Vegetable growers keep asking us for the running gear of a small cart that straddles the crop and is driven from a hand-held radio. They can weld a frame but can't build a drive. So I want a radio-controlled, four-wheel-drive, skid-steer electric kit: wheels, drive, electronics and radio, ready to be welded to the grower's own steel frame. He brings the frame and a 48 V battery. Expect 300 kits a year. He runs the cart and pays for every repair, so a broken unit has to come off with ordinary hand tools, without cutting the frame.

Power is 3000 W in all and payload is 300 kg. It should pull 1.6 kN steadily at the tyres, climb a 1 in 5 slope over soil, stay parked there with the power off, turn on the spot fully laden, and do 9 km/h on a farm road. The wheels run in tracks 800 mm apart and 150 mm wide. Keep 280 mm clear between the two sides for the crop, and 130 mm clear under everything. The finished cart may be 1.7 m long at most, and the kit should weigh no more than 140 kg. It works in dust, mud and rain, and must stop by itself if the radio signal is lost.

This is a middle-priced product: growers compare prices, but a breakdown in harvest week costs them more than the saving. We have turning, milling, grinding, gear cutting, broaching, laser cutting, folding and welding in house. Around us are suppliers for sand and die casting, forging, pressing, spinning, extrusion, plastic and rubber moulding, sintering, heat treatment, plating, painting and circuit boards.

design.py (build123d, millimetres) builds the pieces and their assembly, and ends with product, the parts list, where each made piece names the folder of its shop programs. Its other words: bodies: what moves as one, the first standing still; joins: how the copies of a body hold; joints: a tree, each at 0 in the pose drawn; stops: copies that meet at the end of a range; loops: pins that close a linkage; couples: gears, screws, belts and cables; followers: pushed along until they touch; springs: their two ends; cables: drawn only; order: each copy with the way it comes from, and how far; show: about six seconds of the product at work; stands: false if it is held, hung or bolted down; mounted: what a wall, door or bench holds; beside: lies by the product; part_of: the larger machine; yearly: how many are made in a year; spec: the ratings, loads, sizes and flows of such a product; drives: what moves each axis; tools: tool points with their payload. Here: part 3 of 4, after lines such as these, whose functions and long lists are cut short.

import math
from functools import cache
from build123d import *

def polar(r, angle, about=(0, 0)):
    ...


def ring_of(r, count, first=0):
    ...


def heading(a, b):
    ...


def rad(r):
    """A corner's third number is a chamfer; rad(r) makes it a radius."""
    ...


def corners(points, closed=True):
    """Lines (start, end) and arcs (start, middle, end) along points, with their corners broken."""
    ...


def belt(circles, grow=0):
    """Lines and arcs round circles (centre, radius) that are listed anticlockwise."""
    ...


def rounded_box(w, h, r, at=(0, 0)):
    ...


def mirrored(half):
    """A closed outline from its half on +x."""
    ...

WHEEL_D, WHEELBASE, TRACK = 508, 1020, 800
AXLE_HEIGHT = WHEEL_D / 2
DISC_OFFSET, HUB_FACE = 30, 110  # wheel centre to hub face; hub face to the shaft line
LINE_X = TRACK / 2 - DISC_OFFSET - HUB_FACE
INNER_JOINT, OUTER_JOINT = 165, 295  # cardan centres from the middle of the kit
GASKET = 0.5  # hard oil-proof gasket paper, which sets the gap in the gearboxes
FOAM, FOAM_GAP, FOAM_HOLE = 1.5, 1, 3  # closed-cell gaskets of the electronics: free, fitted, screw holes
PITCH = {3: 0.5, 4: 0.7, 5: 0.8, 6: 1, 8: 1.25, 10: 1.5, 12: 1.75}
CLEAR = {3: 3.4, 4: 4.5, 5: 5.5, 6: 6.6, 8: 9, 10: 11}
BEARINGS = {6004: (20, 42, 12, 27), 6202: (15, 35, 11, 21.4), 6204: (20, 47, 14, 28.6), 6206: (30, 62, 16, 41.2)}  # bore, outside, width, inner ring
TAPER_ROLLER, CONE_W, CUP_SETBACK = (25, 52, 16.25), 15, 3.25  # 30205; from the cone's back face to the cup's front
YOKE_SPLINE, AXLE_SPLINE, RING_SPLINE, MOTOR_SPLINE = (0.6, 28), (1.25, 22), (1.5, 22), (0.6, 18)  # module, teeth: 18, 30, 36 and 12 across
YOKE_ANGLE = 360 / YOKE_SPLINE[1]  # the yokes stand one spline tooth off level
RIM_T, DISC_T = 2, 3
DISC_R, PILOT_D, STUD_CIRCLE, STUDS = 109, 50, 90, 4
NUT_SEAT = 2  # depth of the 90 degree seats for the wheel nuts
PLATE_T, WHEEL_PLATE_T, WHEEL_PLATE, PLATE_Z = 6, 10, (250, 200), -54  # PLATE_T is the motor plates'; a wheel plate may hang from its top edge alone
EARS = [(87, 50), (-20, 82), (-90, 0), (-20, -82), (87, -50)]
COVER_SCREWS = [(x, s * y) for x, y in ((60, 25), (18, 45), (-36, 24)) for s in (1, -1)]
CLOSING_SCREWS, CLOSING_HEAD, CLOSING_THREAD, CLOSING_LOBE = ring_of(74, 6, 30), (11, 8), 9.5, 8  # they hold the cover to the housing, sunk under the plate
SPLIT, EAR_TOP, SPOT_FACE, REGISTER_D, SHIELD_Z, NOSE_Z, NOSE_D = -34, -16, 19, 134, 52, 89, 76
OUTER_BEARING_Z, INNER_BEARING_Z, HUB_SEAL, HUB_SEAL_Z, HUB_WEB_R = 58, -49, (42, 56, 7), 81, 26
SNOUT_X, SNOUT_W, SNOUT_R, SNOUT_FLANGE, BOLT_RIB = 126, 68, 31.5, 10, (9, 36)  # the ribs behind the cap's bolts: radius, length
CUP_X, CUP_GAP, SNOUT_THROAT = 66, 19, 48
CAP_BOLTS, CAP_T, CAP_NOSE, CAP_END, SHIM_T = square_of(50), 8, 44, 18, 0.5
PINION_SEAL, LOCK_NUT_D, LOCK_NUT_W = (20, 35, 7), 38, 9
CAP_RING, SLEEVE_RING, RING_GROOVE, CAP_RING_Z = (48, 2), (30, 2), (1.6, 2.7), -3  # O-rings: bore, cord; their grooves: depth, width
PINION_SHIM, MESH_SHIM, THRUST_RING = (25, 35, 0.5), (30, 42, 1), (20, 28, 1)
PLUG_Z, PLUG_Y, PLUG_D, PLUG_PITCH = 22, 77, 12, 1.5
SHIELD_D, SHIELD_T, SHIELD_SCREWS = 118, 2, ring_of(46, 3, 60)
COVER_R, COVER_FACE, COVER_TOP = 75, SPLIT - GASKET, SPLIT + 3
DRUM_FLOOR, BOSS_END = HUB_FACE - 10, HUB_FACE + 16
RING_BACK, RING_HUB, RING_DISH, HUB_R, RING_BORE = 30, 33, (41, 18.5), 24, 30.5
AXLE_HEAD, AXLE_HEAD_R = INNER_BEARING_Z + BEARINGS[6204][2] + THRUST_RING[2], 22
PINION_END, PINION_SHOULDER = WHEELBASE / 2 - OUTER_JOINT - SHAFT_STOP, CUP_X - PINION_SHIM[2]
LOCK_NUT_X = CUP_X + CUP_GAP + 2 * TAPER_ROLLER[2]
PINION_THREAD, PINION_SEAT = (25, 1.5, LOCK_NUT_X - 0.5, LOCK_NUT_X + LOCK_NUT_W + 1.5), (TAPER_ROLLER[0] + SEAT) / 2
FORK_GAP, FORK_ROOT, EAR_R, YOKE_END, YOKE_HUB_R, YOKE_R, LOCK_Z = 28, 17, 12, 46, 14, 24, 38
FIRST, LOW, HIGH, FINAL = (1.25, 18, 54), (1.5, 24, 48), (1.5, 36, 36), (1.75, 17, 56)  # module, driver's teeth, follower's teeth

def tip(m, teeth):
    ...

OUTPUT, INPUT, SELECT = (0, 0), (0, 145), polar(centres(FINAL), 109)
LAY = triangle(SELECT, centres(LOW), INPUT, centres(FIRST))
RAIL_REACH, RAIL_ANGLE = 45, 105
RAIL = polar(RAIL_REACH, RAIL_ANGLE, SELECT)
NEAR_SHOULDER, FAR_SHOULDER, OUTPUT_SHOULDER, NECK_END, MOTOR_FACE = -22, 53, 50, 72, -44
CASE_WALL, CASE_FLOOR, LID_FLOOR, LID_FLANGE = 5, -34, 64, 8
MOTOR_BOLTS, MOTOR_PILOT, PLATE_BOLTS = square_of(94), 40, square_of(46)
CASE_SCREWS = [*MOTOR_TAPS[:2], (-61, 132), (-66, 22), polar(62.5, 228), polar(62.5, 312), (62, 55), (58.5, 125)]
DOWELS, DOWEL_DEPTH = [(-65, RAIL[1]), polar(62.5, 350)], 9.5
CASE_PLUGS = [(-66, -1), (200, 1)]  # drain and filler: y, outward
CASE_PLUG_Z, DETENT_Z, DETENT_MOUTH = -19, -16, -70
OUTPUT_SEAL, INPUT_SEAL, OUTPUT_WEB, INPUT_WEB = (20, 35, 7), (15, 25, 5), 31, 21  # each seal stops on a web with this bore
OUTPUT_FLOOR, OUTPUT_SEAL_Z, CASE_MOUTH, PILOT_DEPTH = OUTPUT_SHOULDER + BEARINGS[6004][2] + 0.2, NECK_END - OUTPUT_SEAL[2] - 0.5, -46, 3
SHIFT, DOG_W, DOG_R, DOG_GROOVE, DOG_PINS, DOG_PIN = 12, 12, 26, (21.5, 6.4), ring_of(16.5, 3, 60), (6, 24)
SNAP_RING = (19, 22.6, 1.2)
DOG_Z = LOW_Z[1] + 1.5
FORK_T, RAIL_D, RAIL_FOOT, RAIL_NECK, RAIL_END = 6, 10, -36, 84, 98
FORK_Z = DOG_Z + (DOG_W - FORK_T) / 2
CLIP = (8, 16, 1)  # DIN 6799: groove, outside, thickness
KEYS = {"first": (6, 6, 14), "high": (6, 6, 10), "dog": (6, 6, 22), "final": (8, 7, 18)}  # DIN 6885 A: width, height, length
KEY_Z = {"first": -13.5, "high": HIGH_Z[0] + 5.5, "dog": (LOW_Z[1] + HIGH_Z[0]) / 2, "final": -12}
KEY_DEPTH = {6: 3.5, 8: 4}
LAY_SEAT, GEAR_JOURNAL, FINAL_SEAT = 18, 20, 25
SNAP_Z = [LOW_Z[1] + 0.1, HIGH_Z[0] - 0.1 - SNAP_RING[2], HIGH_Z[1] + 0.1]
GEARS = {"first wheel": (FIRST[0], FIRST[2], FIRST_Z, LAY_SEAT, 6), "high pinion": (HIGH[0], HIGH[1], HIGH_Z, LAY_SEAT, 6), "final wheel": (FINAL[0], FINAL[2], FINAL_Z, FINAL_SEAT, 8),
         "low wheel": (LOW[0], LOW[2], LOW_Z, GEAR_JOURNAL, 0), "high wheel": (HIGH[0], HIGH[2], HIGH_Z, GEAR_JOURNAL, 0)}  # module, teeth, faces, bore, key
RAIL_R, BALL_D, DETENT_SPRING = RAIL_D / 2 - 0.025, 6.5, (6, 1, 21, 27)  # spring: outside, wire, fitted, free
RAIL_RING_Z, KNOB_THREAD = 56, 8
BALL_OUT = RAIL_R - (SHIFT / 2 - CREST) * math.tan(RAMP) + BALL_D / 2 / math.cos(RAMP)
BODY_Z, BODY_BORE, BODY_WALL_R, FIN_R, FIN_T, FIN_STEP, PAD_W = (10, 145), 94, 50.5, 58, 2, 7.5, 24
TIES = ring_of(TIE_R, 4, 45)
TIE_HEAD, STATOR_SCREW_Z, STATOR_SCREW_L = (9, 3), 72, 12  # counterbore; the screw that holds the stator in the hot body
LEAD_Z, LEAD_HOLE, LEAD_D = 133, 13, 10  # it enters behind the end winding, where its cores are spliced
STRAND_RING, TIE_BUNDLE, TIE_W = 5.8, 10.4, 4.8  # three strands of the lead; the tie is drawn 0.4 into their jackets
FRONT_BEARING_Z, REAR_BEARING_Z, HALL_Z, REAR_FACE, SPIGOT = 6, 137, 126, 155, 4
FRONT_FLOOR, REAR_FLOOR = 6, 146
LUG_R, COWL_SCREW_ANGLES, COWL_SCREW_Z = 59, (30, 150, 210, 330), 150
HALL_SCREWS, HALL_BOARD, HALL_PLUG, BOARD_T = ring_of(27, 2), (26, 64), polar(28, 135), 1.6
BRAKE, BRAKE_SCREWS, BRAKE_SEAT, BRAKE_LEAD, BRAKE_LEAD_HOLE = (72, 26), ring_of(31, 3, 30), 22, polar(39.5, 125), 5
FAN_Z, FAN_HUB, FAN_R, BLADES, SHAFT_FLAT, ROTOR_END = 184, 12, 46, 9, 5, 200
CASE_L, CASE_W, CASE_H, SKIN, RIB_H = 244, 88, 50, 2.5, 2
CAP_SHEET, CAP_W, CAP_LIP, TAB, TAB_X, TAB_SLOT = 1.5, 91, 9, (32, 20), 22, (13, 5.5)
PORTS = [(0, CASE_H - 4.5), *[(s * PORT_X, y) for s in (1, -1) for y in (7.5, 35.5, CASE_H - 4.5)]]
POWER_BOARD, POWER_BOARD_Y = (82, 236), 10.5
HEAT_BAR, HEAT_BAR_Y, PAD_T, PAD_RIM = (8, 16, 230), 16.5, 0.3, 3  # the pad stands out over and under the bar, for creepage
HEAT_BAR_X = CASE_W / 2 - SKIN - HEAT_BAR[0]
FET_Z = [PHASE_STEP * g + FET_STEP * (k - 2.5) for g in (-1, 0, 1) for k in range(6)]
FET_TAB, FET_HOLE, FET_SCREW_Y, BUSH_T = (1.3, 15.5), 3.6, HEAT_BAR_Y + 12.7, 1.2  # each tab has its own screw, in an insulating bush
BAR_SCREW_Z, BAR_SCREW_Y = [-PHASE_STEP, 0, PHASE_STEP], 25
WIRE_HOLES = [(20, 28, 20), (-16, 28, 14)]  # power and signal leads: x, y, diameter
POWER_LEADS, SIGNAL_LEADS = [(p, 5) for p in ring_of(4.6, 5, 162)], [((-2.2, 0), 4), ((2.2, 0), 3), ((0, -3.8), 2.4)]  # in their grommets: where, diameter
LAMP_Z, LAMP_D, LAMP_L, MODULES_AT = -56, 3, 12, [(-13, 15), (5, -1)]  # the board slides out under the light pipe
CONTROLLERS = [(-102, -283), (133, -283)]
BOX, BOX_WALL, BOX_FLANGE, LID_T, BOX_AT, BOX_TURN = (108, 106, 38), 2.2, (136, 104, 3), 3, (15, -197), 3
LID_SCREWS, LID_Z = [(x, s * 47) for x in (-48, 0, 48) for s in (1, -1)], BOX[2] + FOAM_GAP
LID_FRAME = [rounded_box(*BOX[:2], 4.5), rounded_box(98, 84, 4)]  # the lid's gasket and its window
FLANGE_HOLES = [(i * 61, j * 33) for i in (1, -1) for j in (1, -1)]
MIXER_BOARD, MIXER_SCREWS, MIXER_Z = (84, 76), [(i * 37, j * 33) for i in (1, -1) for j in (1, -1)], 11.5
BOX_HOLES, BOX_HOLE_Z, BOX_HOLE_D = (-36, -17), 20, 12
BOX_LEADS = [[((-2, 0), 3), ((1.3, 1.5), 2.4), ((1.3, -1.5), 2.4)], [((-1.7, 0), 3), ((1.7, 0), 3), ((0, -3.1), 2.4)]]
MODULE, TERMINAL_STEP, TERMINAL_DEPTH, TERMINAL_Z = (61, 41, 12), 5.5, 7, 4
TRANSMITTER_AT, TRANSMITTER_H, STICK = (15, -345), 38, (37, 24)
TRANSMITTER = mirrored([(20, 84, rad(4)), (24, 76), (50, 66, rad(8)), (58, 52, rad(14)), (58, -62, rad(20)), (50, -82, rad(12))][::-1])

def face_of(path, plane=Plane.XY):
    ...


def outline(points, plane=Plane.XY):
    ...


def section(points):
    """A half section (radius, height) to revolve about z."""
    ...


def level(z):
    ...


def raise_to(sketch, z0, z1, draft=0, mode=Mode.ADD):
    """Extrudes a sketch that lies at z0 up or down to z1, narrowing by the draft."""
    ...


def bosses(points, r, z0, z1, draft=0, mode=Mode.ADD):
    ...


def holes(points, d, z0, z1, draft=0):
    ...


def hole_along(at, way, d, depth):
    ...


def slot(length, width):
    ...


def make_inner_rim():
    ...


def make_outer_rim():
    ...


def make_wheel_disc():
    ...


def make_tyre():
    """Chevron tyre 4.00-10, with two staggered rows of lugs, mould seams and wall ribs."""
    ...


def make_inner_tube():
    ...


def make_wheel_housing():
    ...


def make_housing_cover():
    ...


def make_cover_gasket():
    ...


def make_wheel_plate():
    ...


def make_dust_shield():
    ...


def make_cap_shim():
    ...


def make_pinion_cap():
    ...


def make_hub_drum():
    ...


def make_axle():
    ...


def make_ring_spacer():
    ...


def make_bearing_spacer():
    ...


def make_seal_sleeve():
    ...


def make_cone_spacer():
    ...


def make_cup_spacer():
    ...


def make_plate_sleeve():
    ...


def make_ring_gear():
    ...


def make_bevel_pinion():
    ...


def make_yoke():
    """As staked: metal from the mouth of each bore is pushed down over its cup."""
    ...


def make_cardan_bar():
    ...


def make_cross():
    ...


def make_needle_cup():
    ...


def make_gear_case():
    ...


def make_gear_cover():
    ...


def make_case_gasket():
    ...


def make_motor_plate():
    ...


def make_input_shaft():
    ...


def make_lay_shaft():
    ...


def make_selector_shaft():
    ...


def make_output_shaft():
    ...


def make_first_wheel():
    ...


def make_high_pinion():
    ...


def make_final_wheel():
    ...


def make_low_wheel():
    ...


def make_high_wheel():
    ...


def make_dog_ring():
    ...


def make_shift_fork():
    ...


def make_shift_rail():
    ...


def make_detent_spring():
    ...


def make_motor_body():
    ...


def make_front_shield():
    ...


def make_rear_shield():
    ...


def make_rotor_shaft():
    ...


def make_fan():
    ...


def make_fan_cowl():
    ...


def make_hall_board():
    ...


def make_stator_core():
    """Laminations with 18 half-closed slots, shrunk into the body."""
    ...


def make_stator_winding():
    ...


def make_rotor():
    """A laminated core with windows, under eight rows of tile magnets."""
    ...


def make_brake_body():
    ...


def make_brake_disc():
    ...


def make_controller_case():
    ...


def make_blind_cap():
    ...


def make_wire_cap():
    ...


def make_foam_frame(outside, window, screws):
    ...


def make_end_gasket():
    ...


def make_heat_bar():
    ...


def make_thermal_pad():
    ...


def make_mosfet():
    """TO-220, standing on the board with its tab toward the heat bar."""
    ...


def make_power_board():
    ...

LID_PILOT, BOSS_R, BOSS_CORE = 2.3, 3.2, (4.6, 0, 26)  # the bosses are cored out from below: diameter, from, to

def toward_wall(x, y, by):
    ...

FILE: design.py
@cache
def box_moulding():
    w, d, h = BOX
    with BuildPart() as box:
        raise_to(outline(rounded_box(*BOX_FLANGE[:2], 8)), 0, BOX_FLANGE[2], 1)
        raise_to(outline(rounded_box(w + 1, d + 1, 5)), 0, h, 0.7)
        raise_to(outline(rounded_box(w - 2 * BOX_WALL, d - 2 * BOX_WALL, 2.6), level(h)), h, BOX_FLANGE[2], 0.6, Mode.SUBTRACT)
        for x, y in LID_SCREWS:
            raise_to(face_of(belt([((x, y), BOSS_R - 0.2), (toward_wall(x, y, 2.4), BOSS_R - 0.4)]), level(2)), 2, h, 0.6)
        holes([toward_wall(*p, 1.4) for p in LID_SCREWS], *BOSS_CORE, 1)
        bosses(MIXER_SCREWS, BOSS_R, 2, MIXER_Z, 1)
        holes(LID_SCREWS, LID_PILOT + 0.1, h, h - 10, 0.6)
        holes(MIXER_SCREWS, LID_PILOT + 0.1, MIXER_Z, 2.5, 0.6)
        holes(FLANGE_HOLES, 6, BOX_FLANGE[2], 0)
    return box.part


def make_mixer_box():
    with BuildPart() as box:
        add(box_moulding())
        for x in BOX_HOLES:
            hole_along((x, BOX[1] / 2 + 2, BOX_HOLE_Z), (0, -1, 0), BOX_HOLE_D, 7)
    return box.part


def make_mixer_lid():
    with BuildPart() as lid:
        with BuildSketch():
            RectangleRounded(*BOX[:2], 4.5)
            with Locations(*LID_SCREWS):
                Circle(1.6, mode=Mode.SUBTRACT)
        extrude(amount=LID_T)
    return lid.part


def make_lid_gasket():
    return make_foam_frame(*LID_FRAME, LID_SCREWS)


def make_mixer_board():
    with BuildPart() as board:
        with BuildSketch():
            RectangleRounded(*MIXER_BOARD, 2)
            with Locations(*MIXER_SCREWS):
                Circle(1.6, mode=Mode.SUBTRACT)
        extrude(amount=BOARD_T)
    return board.part


def make_module_case():
    w, d, h = MODULE
    with BuildPart() as module:
        extrude(outline(rounded_box(w, d, 1.5)), h, dir=(0, 0, 1))
        chamfer(module.edges().group_by(Axis.Z)[-1], 0.8)
    return module.part


def make_module_terminals():
    w, d, h = MODULE
    with BuildPart() as strip:
        extrude(outline(rounded_box(w - 2, TERMINAL_DEPTH, 0, (0, -(d + TERMINAL_DEPTH) / 2))), h - 4, dir=(0, 0, 1))
        for k in range(10):
            hole_along((TERMINAL_STEP * (k - 4.5), -d / 2 - TERMINAL_DEPTH, TERMINAL_Z), (0, 1, 0), 3, 4)
    return strip.part


STICKS, SCREEN, KEY_STRIPS, KNOBS = [(s * STICK[0], STICK[1]) for s in (-1, 1)], (48, 40, (0, -50)), [(s * 31, -50) for s in (-1, 1)], [(s * 8, 70) for s in (-1, 1)]
BADGE = mirrored([(11, 22, rad(9)), (13, 60, rad(2))])
SHELL_SEAM, TRIM_TABS, FACE_SCREWS, FRONT_RIBS = (20, 0.6), [(28, -3, 10, 3), (15, 27, 2.5, 9)], [(s * 10, 6) for s in (-1, 1)], range(-36, 37, 8)  # tabs: x, y, size


def make_transmitter_shell():
    top = TRANSMITTER_H
    with BuildPart() as shell:
        raise_to(outline(TRANSMITTER), 0, top)
        fillet([*shell.edges().group_by(Axis.Z)[0], *shell.edges().group_by(Axis.Z)[-1]], 3.5)
        raise_to(outline(mirrored([(16, -14), (22, -10), (53, -8, rad(3)), (53, 50, rad(10)), (22, 62), (17, 80, rad(2))]), level(top)), top, top + 3, 20)
        raise_to(outline(rounded_box(78, 52, 8, SCREEN[2]), level(top)), top, top + 1.5, 20)
        for side in (1, -1):
            for y in (-26, -40, -54):
                raise_to(outline([(side * 43, y), (side * 59, y + 7), (side * 59, y + 8.2), (side * 43, y + 1.2)], level(top - 0.8)), top - 0.8, top + 1, mode=Mode.SUBTRACT)
            for x, y, *size in TRIM_TABS:
                raise_to(outline(rounded_box(*size, 1, (side * x, y)), level(top + 3)), top + 3, top + 4.2)
        holes(STICKS, 38, top + 4, top - 12)
        holes(FACE_SCREWS, 3.6, top + 3, top + 2)
        bosses(FACE_SCREWS, 1.4, top + 2, top + 2.8, 20)
        seam, wide = SHELL_SEAM
        skin = outline(TRANSMITTER, level(seam)).outer_wire()
        raise_to(Face(skin.offset_2d(1), [skin.offset_2d(-wide)]), seam, seam + wide, mode=Mode.SUBTRACT)
        front = min(p[1] for p in TRANSMITTER)
        for x in FRONT_RIBS:
            raise_to(outline(rounded_box(1.2, 1.6, 0, (x, front)), level(seam + 3)), seam + 3, top - 5)
    return shell.part


def make_transmitter_controls():
    """One of each black control, centred on the z axis at its height: a gimbal, its stick, a knob and a switch."""
    top = TRANSMITTER_H
    with BuildPart() as gimbal:
        revolve(section([(0, top - 12), (19, top - 12), (19, top + 4, 1), (16, top + 4), (13, top - 4), (7, top - 2), (0, top + 1)]), Axis.Z)
        raise_to(outline(rounded_box(25, 12, 3), level(top - 5)), top - 5, top - 0.5)
        for side in (1, -1):
            raise_to(outline(rounded_box(7, 8, 1.5, (side * 7, 0)), level(top)), top, top - 7, mode=Mode.SUBTRACT)
    with BuildPart() as stick:
        revolve(section([(0, top + 1), (2, top + 1 - 6 / 7), (2, top + 12), (3.5, top + 12), (3.5, top + 22, 0.8), (0, top + 22)]), Axis.Z)
    with BuildPart() as knob:
        revolve(section([(0, top + 3), (4.5, top + 3), (4, top + 14, 0.8), (0, top + 14)]), Axis.Z)
    with BuildPart() as switch:
        raise_to(outline(rounded_box(12, 6, 2), level(top + 3)), top + 3, top + 6)
    return gimbal.part, stick.part, knob.part, switch.part


def make_transmitter_panels():
    top = TRANSMITTER_H + 1.5
    with BuildPart() as screen:
        raise_to(outline(rounded_box(*SCREEN[:2], 1.5, SCREEN[2]), level(top)), top, top + 0.6)
    with BuildPart() as keys:
        raise_to(face_of(belt([((0, -16), 5), ((0, 16), 5)]), level(top)), top, top + 0.8)
        bosses([(0, y) for y in (-14, 0, 14)], 3.5, top, top + 2.5, 8)
    with BuildPart() as badge:
        raise_to(outline(BADGE, level(top + 1.5)), top + 1.5, top + 3, 15)
        raise_to(outline(rounded_box(9, 12, 2, (0, 42)), level(top + 3)), top + 3, top + 5, 10)
    return screen.part, keys.part, badge.part


def make_plug(w, h, length):
    """A keyed plug and socket with a latch, lying on the floor along y."""
    with BuildPart() as plug:
        extrude(outline(rounded_box(w, h, 1.5, (0, h / 2)), Plane.XZ), length / 2, both=True)
        extrude(outline(rounded_box(w + 2, h + 1, 1.5, (0, h / 2 + 0.5)), Plane.XZ), length / 6, both=True)
        extrude(outline(rounded_box(w / 3, 4, 0, (0, h + 1)), Plane.XZ), length / 4, both=True)
    return plug.part


def make_cable_tie():
    with BuildPart() as tie:
        revolve(section([(TIE_BUNDLE, -TIE_W / 2), (TIE_BUNDLE + 1.2, -TIE_W / 2), (TIE_BUNDLE + 1.2, TIE_W / 2), (TIE_BUNDLE, TIE_W / 2)]), Axis.Z)
        raise_to(outline(rounded_box(5, 6, 1, (TIE_BUNDLE + 3, 0)), level(-4)), -4, 4)
    return tie.part


# ================================================================ standard parts
HEX = {5: (8, 3.5, 4.7), 6: (10, 4, 5.2), 8: (13, 5.3, 6.8), 10: (16, 6.4, 8.4), 20: (30, 12.5, 18)}  # across flats, bolt head, nut


def hexagon(flats, z0, z1):
    corner = flats / math.sqrt(3)
    edge = (corner - flats / 2) * 0.8
    raise_to(outline(ring_of(corner, 6), level(z0)), z0, z1)
    revolve(section([(0, z0 - 200), (flats / 2, z0 - 200), (flats / 2, z0), (corner + 0.1, z0 + edge), (corner + 0.1, z1 - edge), (flats / 2, z1), (0, z1)]), Axis.Z, mode=Mode.INTERSECT)


def shank(d, length):
    return [(0, -length), (d / 2, -length, min(0.6, 0.12 * d)), (d / 2, 0)]


def hex_socket(flats, top, depth):
    raise_to(outline(ring_of(flats / math.sqrt(3), 6), level(top)), top, top - depth, mode=Mode.SUBTRACT)


def make_hex_bolt(d, length):
    with BuildPart() as bolt:
        hexagon(HEX[d][0], 0, HEX[d][1])
        revolve(section([*shank(d, length), (0, 0)]), Axis.Z)
    return bolt.part


def make_cap_screw(d, length):
    head, key = {4: (7, 3), 5: (8.5, 4), 6: (10, 5)}[d]
    with BuildPart() as screw:
        revolve(section([*shank(d, length), (head / 2, 0), (head / 2, d, d / 10), (0, d)]), Axis.Z)
        hex_socket(key, d, 0.55 * d)
    return screw.part


def make_button_screw(d, length):
    with BuildPart() as screw:
        revolve(face_of([*corners([(2.8, 4.4), (0, 4.4), *shank(d, length), (7, 0), (7, 0.7)], False), ((7, 0.7), (5.3, 3), (2.8, 4.4))], Plane.XZ), Axis.Z)
        hex_socket(4.8, 4.4, 2.6)
    return screw.part


def make_pan_screw(d, length):
    head, high = {2.9: (5.5, 2.4), 3: (5.6, 2.4), 4: (8, 3.1)}[d]
    point = [(0, -length), (0.3, -length), (d / 2, 0.8 * d - length), (d / 2, 0)] if d == 2.9 else shank(d, length)
    with BuildPart() as screw:
        revolve(section([*point, (head / 2, 0), (head / 2, high, rad(high * 0.55)), (0, high)]), Axis.Z)
        for size in ((head / 2, 0.7), (0.7, head / 2)):
            raise_to(outline(rounded_box(*size, 0), level(high)), high, high / 2, mode=Mode.SUBTRACT)
    return screw.part


def make_set_screw(d, length):
    with BuildPart() as screw:
        revolve(section([*shank(d, length), (0, 0)]), Axis.Z)
        hex_socket(d / 2, 0, 0.39 * d)
    return screw.part


def make_nylon_nut(d):
    flats, _, high = HEX[d]
    with BuildPart() as nut:
        hexagon(flats, 0, high)
        revolve(section([(d / 2, high), (0.47 * flats, high), (0.4 * flats, high + 0.3 * d), (d / 2, high + 0.3 * d)]), Axis.Z)
        holes([(0, 0)], d, 0, high)
    return nut.part


def make_wheel_nut():
    """M10, with a 90 degree cone."""
    with BuildPart() as nut:
        hexagon(17, 3, 12)
        revolve(section([(0, 0), (CLEAR[10] / 2, 0), (CLEAR[10] / 2 + 3, 3), (0, 3)]), Axis.Z)
        holes([(0, 0)], 10, 0, 12)
    return nut.part


def make_lock_nut():
    bore, r = PINION_THREAD[0] / 2, LOCK_NUT_D / 2
    with BuildPart() as nut:
        revolve(section([(bore, 0), (16, 0), (r, 1.5), (r, LOCK_NUT_W), (bore, LOCK_NUT_W)]), Axis.Z)
        for p in ring_of(r, 4):
            raise_to(outline(rounded_box(4, 4, 0, p)), 0, LOCK_NUT_W, mode=Mode.SUBTRACT)
    return nut.part


def make_oil_plug():
    with BuildPart() as plug:
        hexagon(14, 0, 6)
        revolve(section([*shank(PLUG_D, 11), (0, 0)]), Axis.Z)
    return plug.part


def make_grease_nipple():
    with BuildPart() as nipple:
        hexagon(7, 0, 3)
        revolve(section([*shank(5, 4.5), (2.5, 3), (1.8, 5), (3, 6.5), (3, 7.5), (1.5, 9), (0, 9)]), Axis.Z)
    return nipple.part


def make_round(points):
    with BuildPart() as piece:
        revolve(section(points), Axis.Z)
    return piece.part


def make_washer(bore, outside, t):
    return make_round([(bore / 2, 0), (outside / 2, 0), (outside / 2, t), (bore / 2, t)])


def make_dowel(d, length):
    return make_round([(0, 0), (d / 2, 0, 0.6), (d / 2, length, 0.6), (0, length)])


def make_bearing(number):
    bore, outside, w, race = BEARINGS[number]
    return (make_round([(bore / 2, 0, 0.5), (race / 2, 0), (race / 2, w), (bore / 2, w, 0.5)]),
            make_round([(race / 2 + 0.3, 0), (outside / 2, 0, 0.5), (outside / 2, w, 0.5), (race / 2 + 0.3, w)]))


def make_taper_roller():
    """Cone with its rollers, back face on z = 0; and cup."""
    bore, outside, w = TAPER_ROLLER
    return (make_round([(bore / 2, 0, 0.6), (18.7, 0), (23, CUP_SETBACK), (20, CONE_W), (bore / 2, CONE_W, 0.6)]),
            make_round([(23.05, CUP_SETBACK), (outside / 2, CUP_SETBACK, 0.4), (outside / 2, w, 0.5), (19.73, w)]))


def make_lip_seal(shaft, outside, w):
    r, top = shaft / 2, outside / 2 + 0.1
    return make_round([(r + 0.3, 0), (top, 0, 0.4), (top, w, 0.4), (top - 1.5, w), (top - 1.5, 1.5), (r + 2, 1.5), (r + 2, w - 1), (r + 0.6, w - 1), (r - 0.2, w - 2), (r + 0.6, 2.5), (r - 0.1, 0.8)])


def make_grommet(leads, hole, wall, rise=2):
    """Each lead has a hole of its own, which grips and seals it."""
    r = hole / 2
    with BuildPart() as grommet:
        revolve(section([(0, -wall - 1.5), (r + 1.2, -wall - 1.5, 0.8), (r + 1.2, -wall), (r, -wall), (r, 0), (r + 2, 0), (r + 1, rise), (0, rise)]), Axis.Z)
        for at, d in leads:
            holes([at], d, -wall - 1.5, rise)
    return grommet.part


def make_tab_bush():
    r, deep = FET_HOLE / 2 - 0.03, FET_TAB[0] + 0.2
    return make_round([(1.53, -deep), (r, -deep), (r, 0), (3, 0), (3, BUSH_T), (1.53, BUSH_T)])


def make_lead_grommet():
    return make_round([(LEAD_D / 2, -9), (LEAD_HOLE / 2 + 0.05, -9, 0.6), (LEAD_HOLE / 2 + 0.05, 0), (8.5, 0), (8.5, 9, 1), (7, 9), (6.2, 17), (LEAD_D / 2, 17)])


def make_key(name):
    width, high, length = KEYS[name]
    with BuildPart() as key:
        extrude(face_of(slot(length - 0.1, width), Plane((0, 0, 0), x_dir=(0, 0, 1), z_dir=(1, 0, 0))), high, dir=(1, 0, 0))
    return key.part


def make_clip(groove, outside, t, mouth):
    with BuildPart() as clip:
        bosses([(0, 0)], outside / 2, 0, t)
        holes([(0, 0)], groove, 0, t)
        raise_to(outline(rounded_box(outside, mouth, 0, (outside / 2, 0))), 0, t, mode=Mode.SUBTRACT)
    return clip.part


def make_ball(d):
    with BuildPart() as ball:
        Sphere(d / 2)
    return ball.part


def make_knob():
    with BuildPart() as knob:
        with Locations((0, 0, 10)):
            Sphere(12.5)
        split(bisect_by=Plane.XY)
        holes([(0, 0)], KNOB_THREAD, 0, 16)
    return knob.part


def make_o_ring(bore, cord):
    with BuildPart() as ring:
        Torus((bore + cord) / 2, cord / 2)
    return ring.part


# ================================================================ places
def up(z, at=(0, 0), turn=0):
    return Location((*at, z), (0, 0, turn))


def down(z, at=(0, 0)):
    return Location((*at, z), (180, 0, 0))


def aim(at, way):
    return Plane(at, z_dir=way).location


def meshed(angle, teeth, mate, a, b):
    """How a gear of mate teeth at b stands, when one at a stands at this angle."""
    line = heading(a, b)
    return (line + 180 + 180 / mate - (angle - line) * teeth / mate) % (360 / mate)


SIDES = {"left": -1, "right": 1}
CORNERS = [(s, e) for s in SIDES.values() for e in (1, -1)]  # left front, left rear, right front, right rear
corner_at = [Plane((s * LINE_X, e * WHEELBASE / 2, AXLE_HEIGHT), x_dir=(0, -e, 0), z_dir=(s, 0, 0)).location for s, e in CORNERS]
wheel_at = [c * up(HUB_FACE + DISC_OFFSET) for c in corner_at]
tyre_at = [Plane((s * TRACK / 2, e * WHEELBASE / 2, AXLE_HEIGHT), x_dir=(0, 0, -1), z_dir=(-1, 0, 0)).location for s, e in CORNERS]
# Front ring gears sit inboard of their pinions and rear ones outboard, so that both wheels of a side roll the same way.
ring_at = [c * (down(0) if e > 0 else up(0)) for c, (s, e) in zip(corner_at, CORNERS)]
pinion_at = [c * Rot(0, 90, 0) for c in corner_at]
cap_at = [p * up(SNOUT_X + SHIM_T) for p in pinion_at]


def yoke_place(s, y, hub, quarter):
    x, z = polar(1, YOKE_ANGLE + 90 * quarter)
    return Plane((s * LINE_X, y, AXLE_HEIGHT), x_dir=(x, 0, z), z_dir=(0, hub, 0)).location


yoke_at = [yoke_place(s, e * y, e * hub, q) for s, e in CORNERS for y, hub, q in ((INNER_JOINT, -1, 0), (INNER_JOINT, 1, 1), (OUTER_JOINT, -1, 1), (OUTER_JOINT, 1, 0))]
bar_at = [yoke_place(s, e * (INNER_JOINT + OUTER_JOINT) / 2, e, 1) for s, e in CORNERS]
box_at = [Plane((s * LINE_X, 0, AXLE_HEIGHT), x_dir=(-1, 0, 0), z_dir=(0, 1, 0)).location for s in SIDES.values()]
SELECT_ANGLE = meshed(0, FINAL[2], FINAL[1], OUTPUT, SELECT)
LAY_ANGLE = meshed(SELECT_ANGLE, LOW[2], LOW[1], SELECT, LAY)
HIGH_ANGLE = meshed(LAY_ANGLE, HIGH[1], HIGH[2], LAY, SELECT)
INPUT_ANGLE = meshed(LAY_ANGLE, FIRST[2], FIRST[1], LAY, INPUT)
select_at, lay_at, input_at, rail_at = ([b * up(0, p, a) for b in box_at] for p, a in ((SELECT, SELECT_ANGLE), (LAY, LAY_ANGLE), (INPUT, INPUT_ANGLE), (RAIL, 0)))
journal_at = [b * up(z, p) for b in box_at for p in (INPUT, LAY, SELECT) for z in (NEAR_SHOULDER - BEARINGS[6202][2], FAR_SHOULDER)]
output_bearing_at = [b * up(z) for b in box_at for z in (-OUTPUT_SHOULDER - BEARINGS[6004][2], OUTPUT_SHOULDER)]
motor_at = [b * up(MOTOR_FACE, INPUT) * Rot(0, 180, 0) for b in box_at]
rotor_at = [i * up(MOTOR_FACE) * Rot(0, 180, 0) for i in input_at]
controller_at = [Location((*p, 0), (90, 0, 0)) for p in CONTROLLERS]
end_at = [c * flip * up(CASE_L / 2 + FOAM_GAP) for c in controller_at for flip in (Rot(0, 0, 0), Rot(0, 180, 0))]
mixer_at, transmitter_at = up(0, BOX_AT, BOX_TURN), up(0, TRANSMITTER_AT)
box_hole_at = [mixer_at * Location((x, BOX[1] / 2 + 0.35, BOX_HOLE_Z), (-90, 0, 0)) for x in BOX_HOLES]
module_at = [*[up(CASE_H + RIB_H, (p[0] + x, p[1] - z)) for p, (x, z) in zip(CONTROLLERS, MODULES_AT)], mixer_at * up(LID_Z + LID_T, (-2, -2), 11)]
tab_at = [c * aim((HEAT_BAR_X - PAD_T - FET_TAB[0], FET_SCREW_Y, z), (-1, 0, 0)) for c in controller_at for z in FET_Z]

SPRING_X = RAIL[0] - BALL_OUT - math.sqrt((BALL_D / 2) ** 2 - (DETENT_SPRING[0] / 2 - DETENT_SPRING[1]) ** 2)
MOTOR_PLUG, BATTERY_PLUG, SIGNAL_PLUG = (36, 18, 56), (21, 10, 30), (16, 8, 24)
motor_plug_at, battery_plug_at = [up(0, (s * (LINE_X + 30), 120)) for s in SIDES.values()], [up(0, p) for p in ((-99, 40), (116, 46))]
signal_plug_at = [up(0, (-52, -62), 90), up(0, (74, -76), 40), up(0, (60, -18), 90)]  # left and right controller; the stop loop
tie_at = [Plane((s * LINE_X + x, 0, 530), x_dir=(0, 0, 1), z_dir=(lean, 1, 0)).location for s, x, lean in ((-1, 4, 0), (1, 42, -0.3))]

if __name__ == "__main__":
    inner_rim, outer_rim, wheel_disc, tyre, tube = make_inner_rim(), make_outer_rim(), make_wheel_disc(), make_tyre(), make_inner_tube()
    housing, cover, cover_gasket, wheel_plate, shield = make_wheel_housing(), make_housing_cover(), make_cover_gasket(), make_wheel_plate(), make_dust_shield()
    axle, ring_gear, pinion, drum, cap, shim, bearing_spacer = make_axle(), make_ring_gear(), make_bevel_pinion(), make_hub_drum(), make_pinion_cap(), make_cap_shim(), make_bearing_spacer()
    pinion_shim, mesh_shim, thrust_ring = (make_washer(bore + 0.1, outside, t) for bore, outside, t in (PINION_SHIM, MESH_SHIM, THRUST_RING))
    ring_spacer, seal_sleeve, cone_spacer, cup_spacer, plate_sleeve = make_ring_spacer(), make_seal_sleeve(), make_cone_spacer(), make_cup_spacer(), make_plate_sleeve()
    yoke, bar, cross, needle_cup = make_yoke(), make_cardan_bar(), make_cross(), make_needle_cup()
    gear_case, gear_cover, case_gasket, motor_plate = make_gear_case(), make_gear_cover(), make_case_gasket(), make_motor_plate()
    input_shaft, lay_shaft, selector_shaft, output_shaft = make_input_shaft(), make_lay_shaft(), make_selector_shaft(), make_output_shaft()
    first_wheel, high_pinion, final_wheel, low_wheel, high_wheel = make_first_wheel(), make_high_pinion(), make_final_wheel(), make_low_wheel(), make_high_wheel()
    dog, fork, rail, spring = make_dog_ring(), make_shift_fork(), make_shift_rail(), make_detent_spring()
    motor_body, front_shield, rear_shield, rotor_shaft, fan, cowl = make_motor_body(), make_front_shield(), make_rear_shield(), make_rotor_shaft(), make_fan(), make_fan_cowl()
    hall_board, core, winding, rotor, brake, brake_disc = make_hall_board(), make_stator_core(), make_stator_winding(), make_rotor(), make_brake_body(), make_brake_disc()
    case, blind_cap, wire_cap, power_board = make_controller_case(), make_blind_cap(), make_wire_cap(), make_power_board()
    heat_bar, pad, mosfet, tab_bush, end_gasket, lid_gasket = make_heat_bar(), make_thermal_pad(), make_mosfet(), make_tab_bush(), make_end_gasket(), make_lid_gasket()
    mixer_box, mixer_lid, mixer_board, module, terminals = make_mixer_box(), make_mixer_lid(), make_mixer_board(), make_module_case(), make_module_terminals()
    shell, (gimbal, stick, trim_knob, switch), (screen, keys, badge) = make_transmitter_shell(), make_transmitter_controls(), make_transmitter_panels()
    b6004, b6202, b6204, b6206 = (make_bearing(n) for n in BEARINGS)
    cone, cup = make_taper_roller()
    hub_seal, pinion_seal, output_seal, input_seal = (make_lip_seal(*s) for s in (HUB_SEAL, PINION_SEAL, OUTPUT_SEAL, INPUT_SEAL))
    hex_5x8, hex_8x18, hex_8x20, hex_8x60, hex_10x25 = (make_hex_bolt(*s) for s in ((5, 8), (8, 18), (8, 20), (8, 60), (10, 25)))
    cap_4x30, cap_5x8, cap_5x150, cap_6x20 = (make_cap_screw(*s) for s in ((4, 30), (5, 8), (5, 150), (6, 20)))
    pan_3x8, pan_3x10, pan_4x10, tapping, long_tapping = (make_pan_screw(*s) for s in ((3, 8), (3, 10), (4, 10), (2.9, 9.5), (2.9, 13)))
    button_8x20, set_8x8, set_5x12 = make_button_screw(8, 20), make_set_screw(8, 8), make_set_screw(5, STATOR_SCREW_L)
    nut_8, nut_10, nut_20, cap_ring, sleeve_ring = make_nylon_nut(8), make_wheel_nut(), make_nylon_nut(20), make_o_ring(*CAP_RING), make_o_ring(*SLEEVE_RING)
    washer_20, lock_nut, oil_plug, nipple, knob, ball, o_ring = make_washer(21, 37, 3), make_lock_nut(), make_oil_plug(), make_grease_nipple(), make_knob(), make_ball(BALL_D), make_o_ring(7.4, 1.5)
    dowel, dog_pin, e_clip, snap_ring = make_dowel(6, 16), make_dowel(*DOG_PIN), make_clip(*CLIP, 6.6), make_clip(*SNAP_RING, 2.5)
    first_key, high_key, dog_key, final_key = (make_key(name) for name in KEYS)
    lead_grommet, brake_grommet = make_lead_grommet(), make_washer(2, BRAKE_LEAD_HOLE + 0.4, REAR_FACE - REAR_FLOOR)
    power_grommet, signal_grommet = (make_grommet(leads, hole[2], CAP_SHEET) for leads, hole in zip((POWER_LEADS, SIGNAL_LEADS), WIRE_HOLES))
    left_grommet, right_grommet = (make_grommet(leads, BOX_HOLE_D, BOX_WALL + 0.6) for leads in BOX_LEADS)
    light_pipe = make_round([(0, -LAMP_L), (LAMP_D / 2 - 0.03, -LAMP_L, 0.3), (LAMP_D / 2 - 0.03, 0), (3, 0), (2, 1.2), (0, 1.2)])
    motor_plug, battery_plug, signal_plug = (make_plug(*s) for s in (MOTOR_PLUG, BATTERY_PLUG, SIGNAL_PLUG))
    cable_tie = make_cable_tie()
    far_cup = CUP_X + 2 * TAPER_ROLLER[2] + CUP_GAP

    assembly = Compound(children=[
        *[c * up(PLATE_Z - WHEEL_PLATE_T) * wheel_plate for c in corner_at],  # Wheel plate
        *[b * up(z) * Rot(0, 90 - 90 * s, 0) * up(-PLATE_T / 2) * motor_plate for b, s in zip(box_at, SIDES.values()) for z in (-NECK_END - PLATE_T / 2, NECK_END + PLATE_T / 2)],  # Motor plate
        *[c * housing for c in corner_at],  # Wheel housing
        *[c * cover for c in corner_at],  # Housing cover
        *[c * up(COVER_FACE) * cover_gasket for c in corner_at],  # Cover gasket
        *[c * down(PLATE_Z + CLOSING_HEAD[1], p) * cap_6x20 for c in corner_at for p in CLOSING_SCREWS],  # Closing screw
        *[c * up(PLATE_Z, p) * plate_sleeve for c in corner_at for p in EARS],  # Plate sleeve
        *[c * up(EAR_TOP, p) * hex_8x60 for c in corner_at for p in EARS],  # Plate bolt
        *[c * down(PLATE_Z - WHEEL_PLATE_T, p) * nut_8 for c in corner_at for p in EARS],  # Plate nut
        *[c * down(PLATE_Z - WHEEL_PLATE_T, p) * button_8x20 for c in corner_at for p in COVER_SCREWS],  # Cover screw
        *[c * aim((0, s * e * PLUG_Y, PLUG_Z), (0, s * e, 0)) * oil_plug for c, (s, e) in zip(corner_at, CORNERS)],  # Housing plug
        *[c * aim((0, -s * e * PLUG_Y, PLUG_Z), (0, -s * e, 0)) * oil_plug for c, (s, e) in zip(corner_at, CORNERS)],  # Housing breather
        *[c * up(SHIELD_Z) * shield for c in corner_at],  # Dust shield
        *[c * up(SHIELD_Z + SHIELD_T, p) * cap_5x8 for c in corner_at for p in SHIELD_SCREWS],  # Shield screw
        *[c * down(HUB_SEAL_Z + HUB_SEAL[2]) * hub_seal for c in corner_at],  # Hub seal
        *[c * axle for c in corner_at],  # Axle
        *[r * ring_gear for r in ring_at],  # Ring gear
        *[r * up(-RING_BACK) * ring_spacer for r in ring_at],  # Ring spacer
        *[c * up(RING_BACK) * mesh_shim for c in corner_at],  # Mesh shim
        *[c * up(RING_BACK + MESH_SHIM[2]) * bearing_spacer for c in corner_at],  # Bearing spacer
        *[c * down(AXLE_HEAD) * thrust_ring for c in corner_at],  # Thrust ring
        *[c * up(INNER_BEARING_Z) * b6204[0] for c in corner_at],  # Inner axle bearing inner ring
        *[c * up(INNER_BEARING_Z) * b6204[1] for c in corner_at],  # Inner axle bearing outer ring
        *[c * up(OUTER_BEARING_Z) * b6206[0] for c in corner_at],  # Outer axle bearing inner ring
        *[c * up(OUTER_BEARING_Z) * b6206[1] for c in corner_at],  # Outer axle bearing outer ring
        *[c * up(OUTER_BEARING_Z + BEARINGS[6206][2]) * seal_sleeve for c in corner_at],  # Seal sleeve
        *[c * up(OUTER_BEARING_Z + BEARINGS[6206][2] + RING_GROOVE[1] / 2) * sleeve_ring for c in corner_at],  # Sleeve O-ring
        *[c * drum for c in corner_at],  # Hub drum
        *[c * down(DRUM_FLOOR, p) * hex_10x25 for c in corner_at for p in ring_of(STUD_CIRCLE / 2, STUDS)],  # Wheel stud
        *[c * up(BOSS_END) * washer_20 for c in corner_at],  # Axle washer
        *[c * up(BOSS_END + 3) * nut_20 for c in corner_at],  # Axle nut
        *[w * wheel_disc for w in wheel_at],  # Wheel disc
        *[w * down(-DISC_T / 2) * inner_rim for w in wheel_at],  # Inner rim
        *[w * up(DISC_T / 2) * outer_rim for w in wheel_at],  # Outer rim
        *[w * tube for w in wheel_at],  # Inner tube
        *[t * tyre for t in tyre_at],  # Tyre
        *[c * up(HUB_FACE + DISC_T - NUT_SEAT, p) * nut_10 for c in corner_at for p in ring_of(STUD_CIRCLE / 2, STUDS)],  # Wheel nut
        *[p * pinion for p in pinion_at],  # Bevel pinion
        *[p * up(PINION_SHOULDER) * pinion_shim for p in pinion_at],  # Pinion shim
        *[p * q * cone for p in pinion_at for q in (up(CUP_X), down(far_cup))],  # Pinion bearing cone
        *[p * q * cup for p in pinion_at for q in (up(CUP_X), down(far_cup))],  # Pinion bearing cup
        *[p * up(CUP_X + CONE_W) * cone_spacer for p in pinion_at],  # Cone spacer
        *[p * up(CUP_X + TAPER_ROLLER[2]) * cup_spacer for p in pinion_at],  # Cup spacer
        *[p * up(LOCK_NUT_X) * lock_nut for p in pinion_at],  # Pinion lock nut
        *[p * up(SNOUT_X) * shim for p in pinion_at],  # Cap shim
        *[c * cap for c in cap_at],  # Pinion cap
        *[c * up(CAP_RING_Z) * cap_ring for c in cap_at],  # Cap O-ring
        *[c * down(CAP_END - 1) * pinion_seal for c in cap_at],  # Pinion seal
        *[c * up(CAP_T, p) * hex_8x20 for c in cap_at for p in CAP_BOLTS],  # Cap bolt
        *[y * yoke for y in yoke_at],  # Yoke
        *[y * cross for y in yoke_at[::2]],  # Cross
        *[y * Rot(0, a, 0) * needle_cup for y in yoke_at for a in (90, -90)],  # Needle cup
        *[b * bar for b in bar_at],  # Cardan bar
        *[y * aim((tip(*YOKE_SPLINE) + 8, 0, LOCK_Z), (1, 0, 0)) * hex_5x8 for k, y in enumerate(yoke_at) if k % 4 != 2],  # Yoke screw
        *[y * aim((YOKE_HUB_R, 0, LOCK_Z), (1, 0, 0)) * nipple for y in yoke_at[2::4]],  # Grease nipple
        *[b * gear_case for b in box_at],  # Gear case
        *[b * gear_cover for b in box_at],  # Gear cover
        *[b * up(-GASKET) * case_gasket for b in box_at],  # Case gasket
        *[b * up(-DOWEL_DEPTH, p) * dowel for b in box_at for p in DOWELS],  # Case dowel
        *[b * up(LID_FLANGE, p) * cap_6x20 for b in box_at for p in CASE_SCREWS],  # Case screw
        *[b * aim((0, CASE_PLUGS[0][0], CASE_PLUG_Z), (0, -1, 0)) * oil_plug for b in box_at],  # Drain plug
        *[b * aim((0, CASE_PLUGS[1][0], CASE_PLUG_Z), (0, 1, 0)) * oil_plug for b in box_at],  # Breather plug
        *[b * side(k * (NECK_END + PLATE_T), p) * hex_8x18 for b in box_at for side, k in ((down, -1), (up, 1)) for p in PLATE_BOLTS],  # Motor plate bolt
        *[j * b6202[0] for j in journal_at],  # Gear bearing inner ring
        *[j * b6202[1] for j in journal_at],  # Gear bearing outer ring
        *[j * b6004[0] for j in output_bearing_at],  # Output bearing inner ring
        *[j * b6004[1] for j in output_bearing_at],  # Output bearing outer ring
        *[b * q * output_seal for b in box_at for q in (up(-OUTPUT_SEAL_Z - OUTPUT_SEAL[2]), down(OUTPUT_SEAL_Z + OUTPUT_SEAL[2]))],  # Output seal
        *[b * up(MOTOR_FACE + PILOT_DEPTH, INPUT) * input_seal for b in box_at],  # Input seal
        *[i * input_shaft for i in input_at],  # Input shaft
        *[a * lay_shaft for a in lay_at],  # Lay shaft
        *[a * first_wheel for a in lay_at],  # First wheel
        *[a * high_pinion for a in lay_at],  # High pinion
        *[a * up(KEY_Z["first"], (LAY_SEAT / 2 - KEY_DEPTH[6], 0)) * first_key for a in lay_at],  # First wheel key
        *[a * up(KEY_Z["high"], (LAY_SEAT / 2 - KEY_DEPTH[6], 0)) * high_key for a in lay_at],  # High pinion key
        *[a * selector_shaft for a in select_at],  # Selector shaft
        *[a * low_wheel for a in select_at],  # Low wheel
        *[b * up(0, SELECT, HIGH_ANGLE) * high_wheel for b in box_at],  # High wheel
        *[a * up(z) * snap_ring for a in select_at for z in SNAP_Z],  # Snap ring
        *[a * up(KEY_Z["dog"], (GEAR_JOURNAL / 2 - KEY_DEPTH[6], 0)) * dog_key for a in select_at],  # Dog key
        *[a * up(DOG_Z) * dog for a in select_at],  # Dog ring
        *[a * up(DOG_Z + (DOG_W - DOG_PIN[1]) / 2, p) * dog_pin for a in select_at for p in DOG_PINS],  # Dog pin
        *[b * output_shaft for b in box_at],  # Output shaft
        *[b * final_wheel for b in box_at],  # Final wheel
        *[b * up(KEY_Z["final"], (FINAL_SEAT / 2 - KEY_DEPTH[8], 0)) * final_key for b in box_at],  # Final wheel key
        *[r * rail for r in rail_at],  # Shift rail
        *[b * up(FORK_Z, SELECT, RAIL_ANGLE) * fork for b in box_at],  # Shift fork
        *[r * up(z) * e_clip for r in rail_at for z in (FORK_Z - CLIP[2], FORK_Z + FORK_T)],  # Fork clip
        *[r * up(RAIL_RING_Z - 10) * o_ring for r in rail_at],  # Rail O-ring
        *[r * up(RAIL_NECK) * knob for r in rail_at],  # Shift knob
        *[r * up(DETENT_Z, (-BALL_OUT, 0)) * ball for r in rail_at],  # Detent ball
        *[b * aim((SPRING_X, RAIL[1], DETENT_Z), (-1, 0, 0)) * spring for b in box_at],  # Detent spring
        *[b * aim((SPRING_X - DETENT_SPRING[2] - 8, RAIL[1], DETENT_Z), (-1, 0, 0)) * set_8x8 for b in box_at],  # Detent screw
        *[m * motor_body for m in motor_at],  # Motor body
        *[m * front_shield for m in motor_at],  # Front shield
        *[m * rear_shield for m in motor_at],  # Rear shield
        *[m * up(REAR_FACE - TIE_HEAD[1], p) * cap_5x150 for m in motor_at for p in TIES],  # Tie bolt
        *[m * up(BODY_Z[0], p) * cap_6x20 for m in motor_at for p in MOTOR_BOLTS],  # Motor screw
        *[m * core for m in motor_at],  # Stator core
        *[m * winding for m in motor_at],  # Stator winding
        *[m * aim((0, 2 - FIN_R, STATOR_SCREW_Z), (0, -1, 0)) * set_5x12 for m in motor_at],  # Stator screw
        *[r * rotor_shaft for r in rotor_at],  # Rotor shaft
        *[r * rotor for r in rotor_at],  # Rotor
        *[m * up(FRONT_BEARING_Z) * b6004[0] for m in motor_at],  # Front motor bearing inner ring
        *[m * up(FRONT_BEARING_Z) * b6004[1] for m in motor_at],  # Front motor bearing outer ring
        *[m * up(REAR_BEARING_Z) * b6202[0] for m in motor_at],  # Rear motor bearing inner ring
        *[m * up(REAR_BEARING_Z) * b6202[1] for m in motor_at],  # Rear motor bearing outer ring
        *[m * down(HALL_Z) * hall_board for m in motor_at],  # Hall board
        *[m * down(HALL_Z - BOARD_T, p) * pan_3x8 for m in motor_at for p in HALL_SCREWS],  # Hall board screw
        *[m * up(REAR_FACE) * brake for m in motor_at],  # Brake
        *[r * up(REAR_FACE) * brake_disc for r in rotor_at],  # Brake disc
        *[m * up(REAR_FACE + BRAKE_SEAT, p) * cap_4x30 for m in motor_at for p in BRAKE_SCREWS],  # Brake screw
        *[r * up(FAN_Z) * fan for r in rotor_at],  # Fan
        *[r * up(FAN_Z + FAN_HUB) * e_clip for r in rotor_at],  # Fan clip
        *[m * cowl for m in motor_at],  # Fan cowl
        *[m * aim((*polar(61.65, a), COWL_SCREW_Z), (*polar(1, a), 0)) * pan_4x10 for m in motor_at for a in COWL_SCREW_ANGLES],  # Cowl screw
        *[m * aim((0, FIN_R - 2, LEAD_Z), (0, 1, 0)) * lead_grommet for m in motor_at],  # Lead grommet
        *[m * up(REAR_FLOOR, BRAKE_LEAD) * brake_grommet for m in motor_at],  # Brake lead bush
        *[c * case for c in controller_at],  # Controller case
        *[e * up(-(FOAM + FOAM_GAP) / 2) * end_gasket for e in end_at],  # End gasket
        *[e * blind_cap for e in end_at[::2]],  # Blind cap
        *[e * wire_cap for e in end_at[1::2]],  # Wire cap
        *[e * up(CAP_SHEET, p) * tapping for e in end_at for p in PORTS],  # End cap screw
        *[e * up(CAP_SHEET, WIRE_HOLES[0][:2]) * power_grommet for e in end_at[1::2]],  # Power grommet
        *[e * up(CAP_SHEET, WIRE_HOLES[1][:2]) * signal_grommet for e in end_at[1::2]],  # Signal grommet
        *[up(POWER_BOARD_Y, p) * power_board for p in CONTROLLERS],  # Power board
        *[c * up(z) * mosfet for c in controller_at for z in FET_Z],  # MOSFET
        *[c * pad for c in controller_at],  # Thermal pad
        *[c * heat_bar for c in controller_at],  # Heat bar
        *[t * tab_bush for t in tab_at],  # Tab bush
        *[t * up(BUSH_T) * pan_3x10 for t in tab_at],  # Clamp screw
        *[c * aim((CASE_W / 2, BAR_SCREW_Y, z), (1, 0, 0)) * pan_4x10 for c in controller_at for z in BAR_SCREW_Z],  # Heat bar screw
        *[c * aim((0, CASE_H + RIB_H, LAMP_Z), (0, 1, 0)) * light_pipe for c in controller_at],  # Light pipe
        mixer_at * mixer_box,  # Mixer box-1
        mixer_at * up(LID_Z - (FOAM + FOAM_GAP) / 2) * lid_gasket,  # Lid gasket-1
        mixer_at * up(LID_Z) * mixer_lid,  # Mixer lid-1
        mixer_at * up(MIXER_Z) * mixer_board,  # Mixer board-1
        *[mixer_at * up(LID_Z + LID_T, p) * long_tapping for p in LID_SCREWS],  # Lid screw
        *[mixer_at * up(MIXER_Z + BOARD_T, p) * tapping for p in MIXER_SCREWS],  # Mixer board screw
        box_hole_at[0] * left_grommet,  # Left box grommet-1
        box_hole_at[1] * right_grommet,  # Right box grommet-1
        *[m * module for m in module_at],  # Radio module
        *[m * terminals for m in module_at],  # Module terminals
        transmitter_at * shell,  # Transmitter-1
        *[transmitter_at * up(0, p) * gimbal for p in STICKS],  # Gimbal
        *[transmitter_at * up(0, p) * stick for p in STICKS],  # Stick
        *[transmitter_at * up(0, p) * trim_knob for p in KNOBS],  # Trim knob
        *[transmitter_at * up(0, p, a) * switch for p, a in (((-33, 52), 22), ((33, 52), -22), ((0, 10), 0))],  # Transmitter switch
        transmitter_at * screen,  # Display-1
        *[transmitter_at * up(0, p) * keys for p in KEY_STRIPS],  # Key strip
        transmitter_at * badge,  # Strap plate-1
        *[p * motor_plug for p in motor_plug_at],  # Motor plug
        *[p * battery_plug for p in battery_plug_at],  # Battery plug
        *[p * signal_plug for p in signal_plug_at],  # Signal plug
        *[t * cable_tie for t in tie_at],  # Cable tie
    ])


# ================================================================ product
def made(folder, material, finish, **more):
    return {"folder": folder, "material": material, "finish": finish, **more}


def bought(name, finish=None, material=None, grams=None, **more):
    return {"bought": name, **{k: v for k, v in (("finish", finish), ("material", material), ("grams", grams)) if v}, **more}


def thread(male, d, pitch, z0, z1):
    return [{"male": male, "d": d, "pitch": pitch, "from": [0, 0, z0], "to": [0, 0, z1]}]


def bearing(name, sold_as, grams=None):
    shares = {"inner ring": 0.35, "outer ring": 0.65}
    return {f"{name} {ring}": bought(sold_as, *(("steel", "bearing steel 100Cr6", grams * share) if grams else ())) for ring, share in shares.items()}


MILD, SHEET, GEAR_STEEL, SHAFT_STEEL, CAST_ALU, EXTRUDED = "mild steel S235", "steel DC01", "case-hardening steel 16MnCr5", "alloy steel 42CrMo4", "aluminium A356", "aluminium 6063-T6"
BLACK, SILVER, PLATE_BLACK, DARK, GOLD = "black paint", "#c4c8ce paint", "#35363a paint", "blackened steel", "#b89b4e paint"  # GOLD is yellow zinc plate
RADIO, STATOR, MOTOR_BRAKE = "2.4 GHz 8-channel transmitter with cells", "wound stator 94 x 88, 18 slots, 48 V 1500 W, with 10k NTC in the winding", "spring-applied brake 70, 4 N m, 48 V 20 W"
CROSS_KIT = "universal joint cross 16 x 40 with four needle cups"
RADIO_MODULE, OIL_PLUG, BREATHER = "potted 2.4 GHz serial radio module 5 V", "magnetic taper oil plug M12x1.5", "filler plug with sintered breather, taper M12x1.5"
# Ball bearings in the motors are sealed (2RS); those in the gearboxes are open, in SAE 90 oil: 0.55 l in a central gearbox, up to the first wheel's teeth,
# and 0.4 l at a wheel, up to the axle's middle, so that it stands in the snout round both taper bearings and the pinion's seal.
# Screws and studs in tapped holes go in with medium threadlocker, the plugs and the detent screws with thread sealant; no join is listed for it
# The three boards are lacquered against damp after soldering; no step is listed for it
PIECES = {
    "Wheel plate": made("wheel_plate", MILD, PLATE_BLACK),
    "Motor plate": made("motor_plate", MILD, PLATE_BLACK),
    "Wheel housing": made("wheel_housing", "cast iron", BLACK),
    "Housing cover": made("housing_cover", CAST_ALU, "#7d8088 paint"),
    "Cover gasket": made("cover_gasket", "card", "#3c4640 rubber"),
    "Plate sleeve": made("plate_sleeve", "free-cutting steel 11SMnPb30", DARK),
    "Dust shield": made("dust_shield", SHEET, "zinc steel"),
    "Axle": made("axle", SHAFT_STEEL, "steel"),
    "Ring gear": made("ring_gear", GEAR_STEEL, "steel"),
    "Ring spacer": made("ring_spacer", MILD, "steel"),
    "Bearing spacer": made("bearing_spacer", MILD, "steel"),
    "Seal sleeve": made("seal_sleeve", "steel C45", "steel"),
    "Hub drum": made("hub_drum", "ductile iron", BLACK),
    "Wheel disc": made("wheel_disc", "structural steel S355", SILVER),
    "Inner rim": made("inner_rim", SHEET, SILVER),
    "Outer rim": made("outer_rim", SHEET, SILVER),
    "Bevel pinion": made("bevel_pinion", GEAR_STEEL, DARK),
    "Cone spacer": made("cone_spacer", MILD, "steel"),  # faced to length when the pinion's preload is set
    "Cup spacer": made("cup_spacer", MILD, "steel"),
    "Cap shim": made("cap_shim", SHEET, "steel"),  # chosen in steps of 0.05, so that the cap clamps both cups; one thickness is drawn
    "Pinion cap": made("pinion_cap", "aluminium 6061-T6", BLACK),
    "Yoke": made("yoke", "steel C45", BLACK, set=True),
    "Cardan bar": made("cardan_bar", SHAFT_STEEL, DARK),
    "Gear case": made("gear_case", CAST_ALU, BLACK),
    "Gear cover": made("gear_cover", CAST_ALU, BLACK),
    "Case gasket": made("case_gasket", "card", "#3c4640 rubber"),
    "Input shaft": made("input_shaft", GEAR_STEEL, "steel"),
    "Lay shaft": made("lay_shaft", GEAR_STEEL, "steel"),
    "Selector shaft": made("selector_shaft", GEAR_STEEL, "steel"),
    "Output shaft": made("output_shaft", SHAFT_STEEL, DARK),
    **{name.capitalize(): made(name.replace(" ", "_"), GEAR_STEEL, "steel") for name in GEARS},
    "Dog ring": made("dog_ring", SHAFT_STEEL, "steel"),
    "Shift fork": made("shift_fork", "phosphor bronze", "bronze"),
    "Shift rail": made("shift_rail", "stainless steel 420", "steel"),
    "Detent spring": made("detent_spring", "spring steel", "steel"),
    "Motor body": made("motor_body", EXTRUDED, "aluminium"),
    "Front shield": made("front_shield", CAST_ALU, BLACK),
    "Rear shield": made("rear_shield", CAST_ALU, "aluminium"),
    "Rotor shaft": made("rotor_shaft", SHAFT_STEEL, "steel"),
    "Fan": made("fan", "PA6-GF30", "black plastic"),
    "Fan cowl": made("fan_cowl", "PA6-GF30", "black plastic"),
    "Hall board": made("hall_board", "FR4", "green"),
    "Controller case": made("controller_case", EXTRUDED, "aluminium"),
    "Blind cap": made("blind_cap", SHEET, BLACK),
    "Wire cap": made("wire_cap", SHEET, BLACK),
    "Power board": made("power_board", "FR4", "green"),
    "Heat bar": made("heat_bar", EXTRUDED, "aluminium"),
    "End gasket": made("end_gasket", "foam", "black rubber"),
    "Mixer box": made("mixer_box", "ASA", "#ecebe6 plastic"),
    "Mixer lid": made("mixer_lid", "ASA", "#ecebe6 plastic"),
    "Mixer board": made("mixer_board", "FR4", "green"),
    "Lid gasket": made("lid_gasket", "foam", "#dcdcd8 rubber"),
    "Tyre": bought("pneumatic tyre 4.00-10, chevron tread", "black rubber", "rubber NR", 3600),
    "Inner tube": bought("inner tube 4.00-10 with TR4 valve", "black rubber", "rubber", 600),
    "Plate bolt": bought("ISO4017 M8x60", DARK),
    "Plate nut": bought("ISO7040 M8", DARK),
    "Cover screw": bought("ISO7380 M8x20", DARK),
    "Housing plug": bought(OIL_PLUG, "zinc steel", "steel", 17, threads=thread(True, PLUG_D, PLUG_PITCH, 0, -11)),
    "Housing breather": bought(BREATHER, "zinc steel", "steel", 14, threads=thread(True, PLUG_D, PLUG_PITCH, 0, -11)),
    "Closing screw": bought("ISO4762 M6x20", DARK),
    **{name: bought("shim ring DIN 988 %g x %g x %g" % size, "steel", "steel", round((size[1] ** 2 - size[0] ** 2) * size[2] * 0.0062, 1))
       for name, size in (("Pinion shim", PINION_SHIM), ("Mesh shim", MESH_SHIM), ("Thrust ring", THRUST_RING))},
    "Drain plug": bought(OIL_PLUG, DARK, "steel", 17, threads=thread(True, PLUG_D, PLUG_PITCH, 0, -11)),
    "Breather plug": bought(BREATHER, DARK, "steel", 14, threads=thread(True, PLUG_D, PLUG_PITCH, 0, -11)),
    "Shield screw": bought("ISO4762 M5x8"),
    "Wheel stud": bought("ISO4017 M10x25", "zinc steel"),
    "Wheel nut": bought("wheel nut M10 with 90 degree cone, class 10", "zinc steel", "steel", 13, threads=thread(False, 10, PITCH[10], 0, 12)),
    "Axle washer": bought("ISO7089 M20", "zinc steel"),
    "Axle nut": bought("ISO10511 M20x1.5", "zinc steel"),
    "Cap bolt": bought("ISO4017 M8x20", GOLD),
    "Pinion lock nut": bought("self-locking bearing nut KMK 5, M25x1.5", "steel", "steel", 38, threads=thread(False, *PINION_THREAD[:2], 0, LOCK_NUT_W)),
    **bearing("Inner axle bearing", "BEARING 6204"),
    **bearing("Outer axle bearing", "ball bearing 6206", 200),
    **bearing("Gear bearing", "BEARING 6202"),
    **bearing("Output bearing", "BEARING 6004"),
    **bearing("Front motor bearing", "BEARING 6004"),
    **bearing("Rear motor bearing", "BEARING 6202"),
    "Pinion bearing cone": bought("taper roller bearing 30205", "steel", "bearing steel 100Cr6", 98),
    "Pinion bearing cup": bought("taper roller bearing 30205", "steel", "bearing steel 100Cr6", 54),
    **{f"{name} seal": bought("double-lip shaft seal TC %g x %g x %g" % size, "black rubber", "rubber NBR", 10)
       for name, size in (("Hub", HUB_SEAL), ("Pinion", PINION_SEAL), ("Output", OUTPUT_SEAL), ("Input", INPUT_SEAL))},
    "Cross": bought(CROSS_KIT, DARK, "hardened steel", 52),
    "Needle cup": bought(CROSS_KIT, DARK, "hardened steel", 9),
    "Yoke screw": bought("ISO4017 M5x8", "zinc steel"),
    "Grease nipple": bought("grease nipple M5", "zinc steel", "steel", 3, threads=thread(True, 5, PITCH[5], 0, -4.5)),
    "Case dowel": bought("ISO2338 6x16"),
    "Case screw": bought("ISO4762 M6x20", DARK),
    "Motor plate bolt": bought("ISO4017 M8x18", DARK),
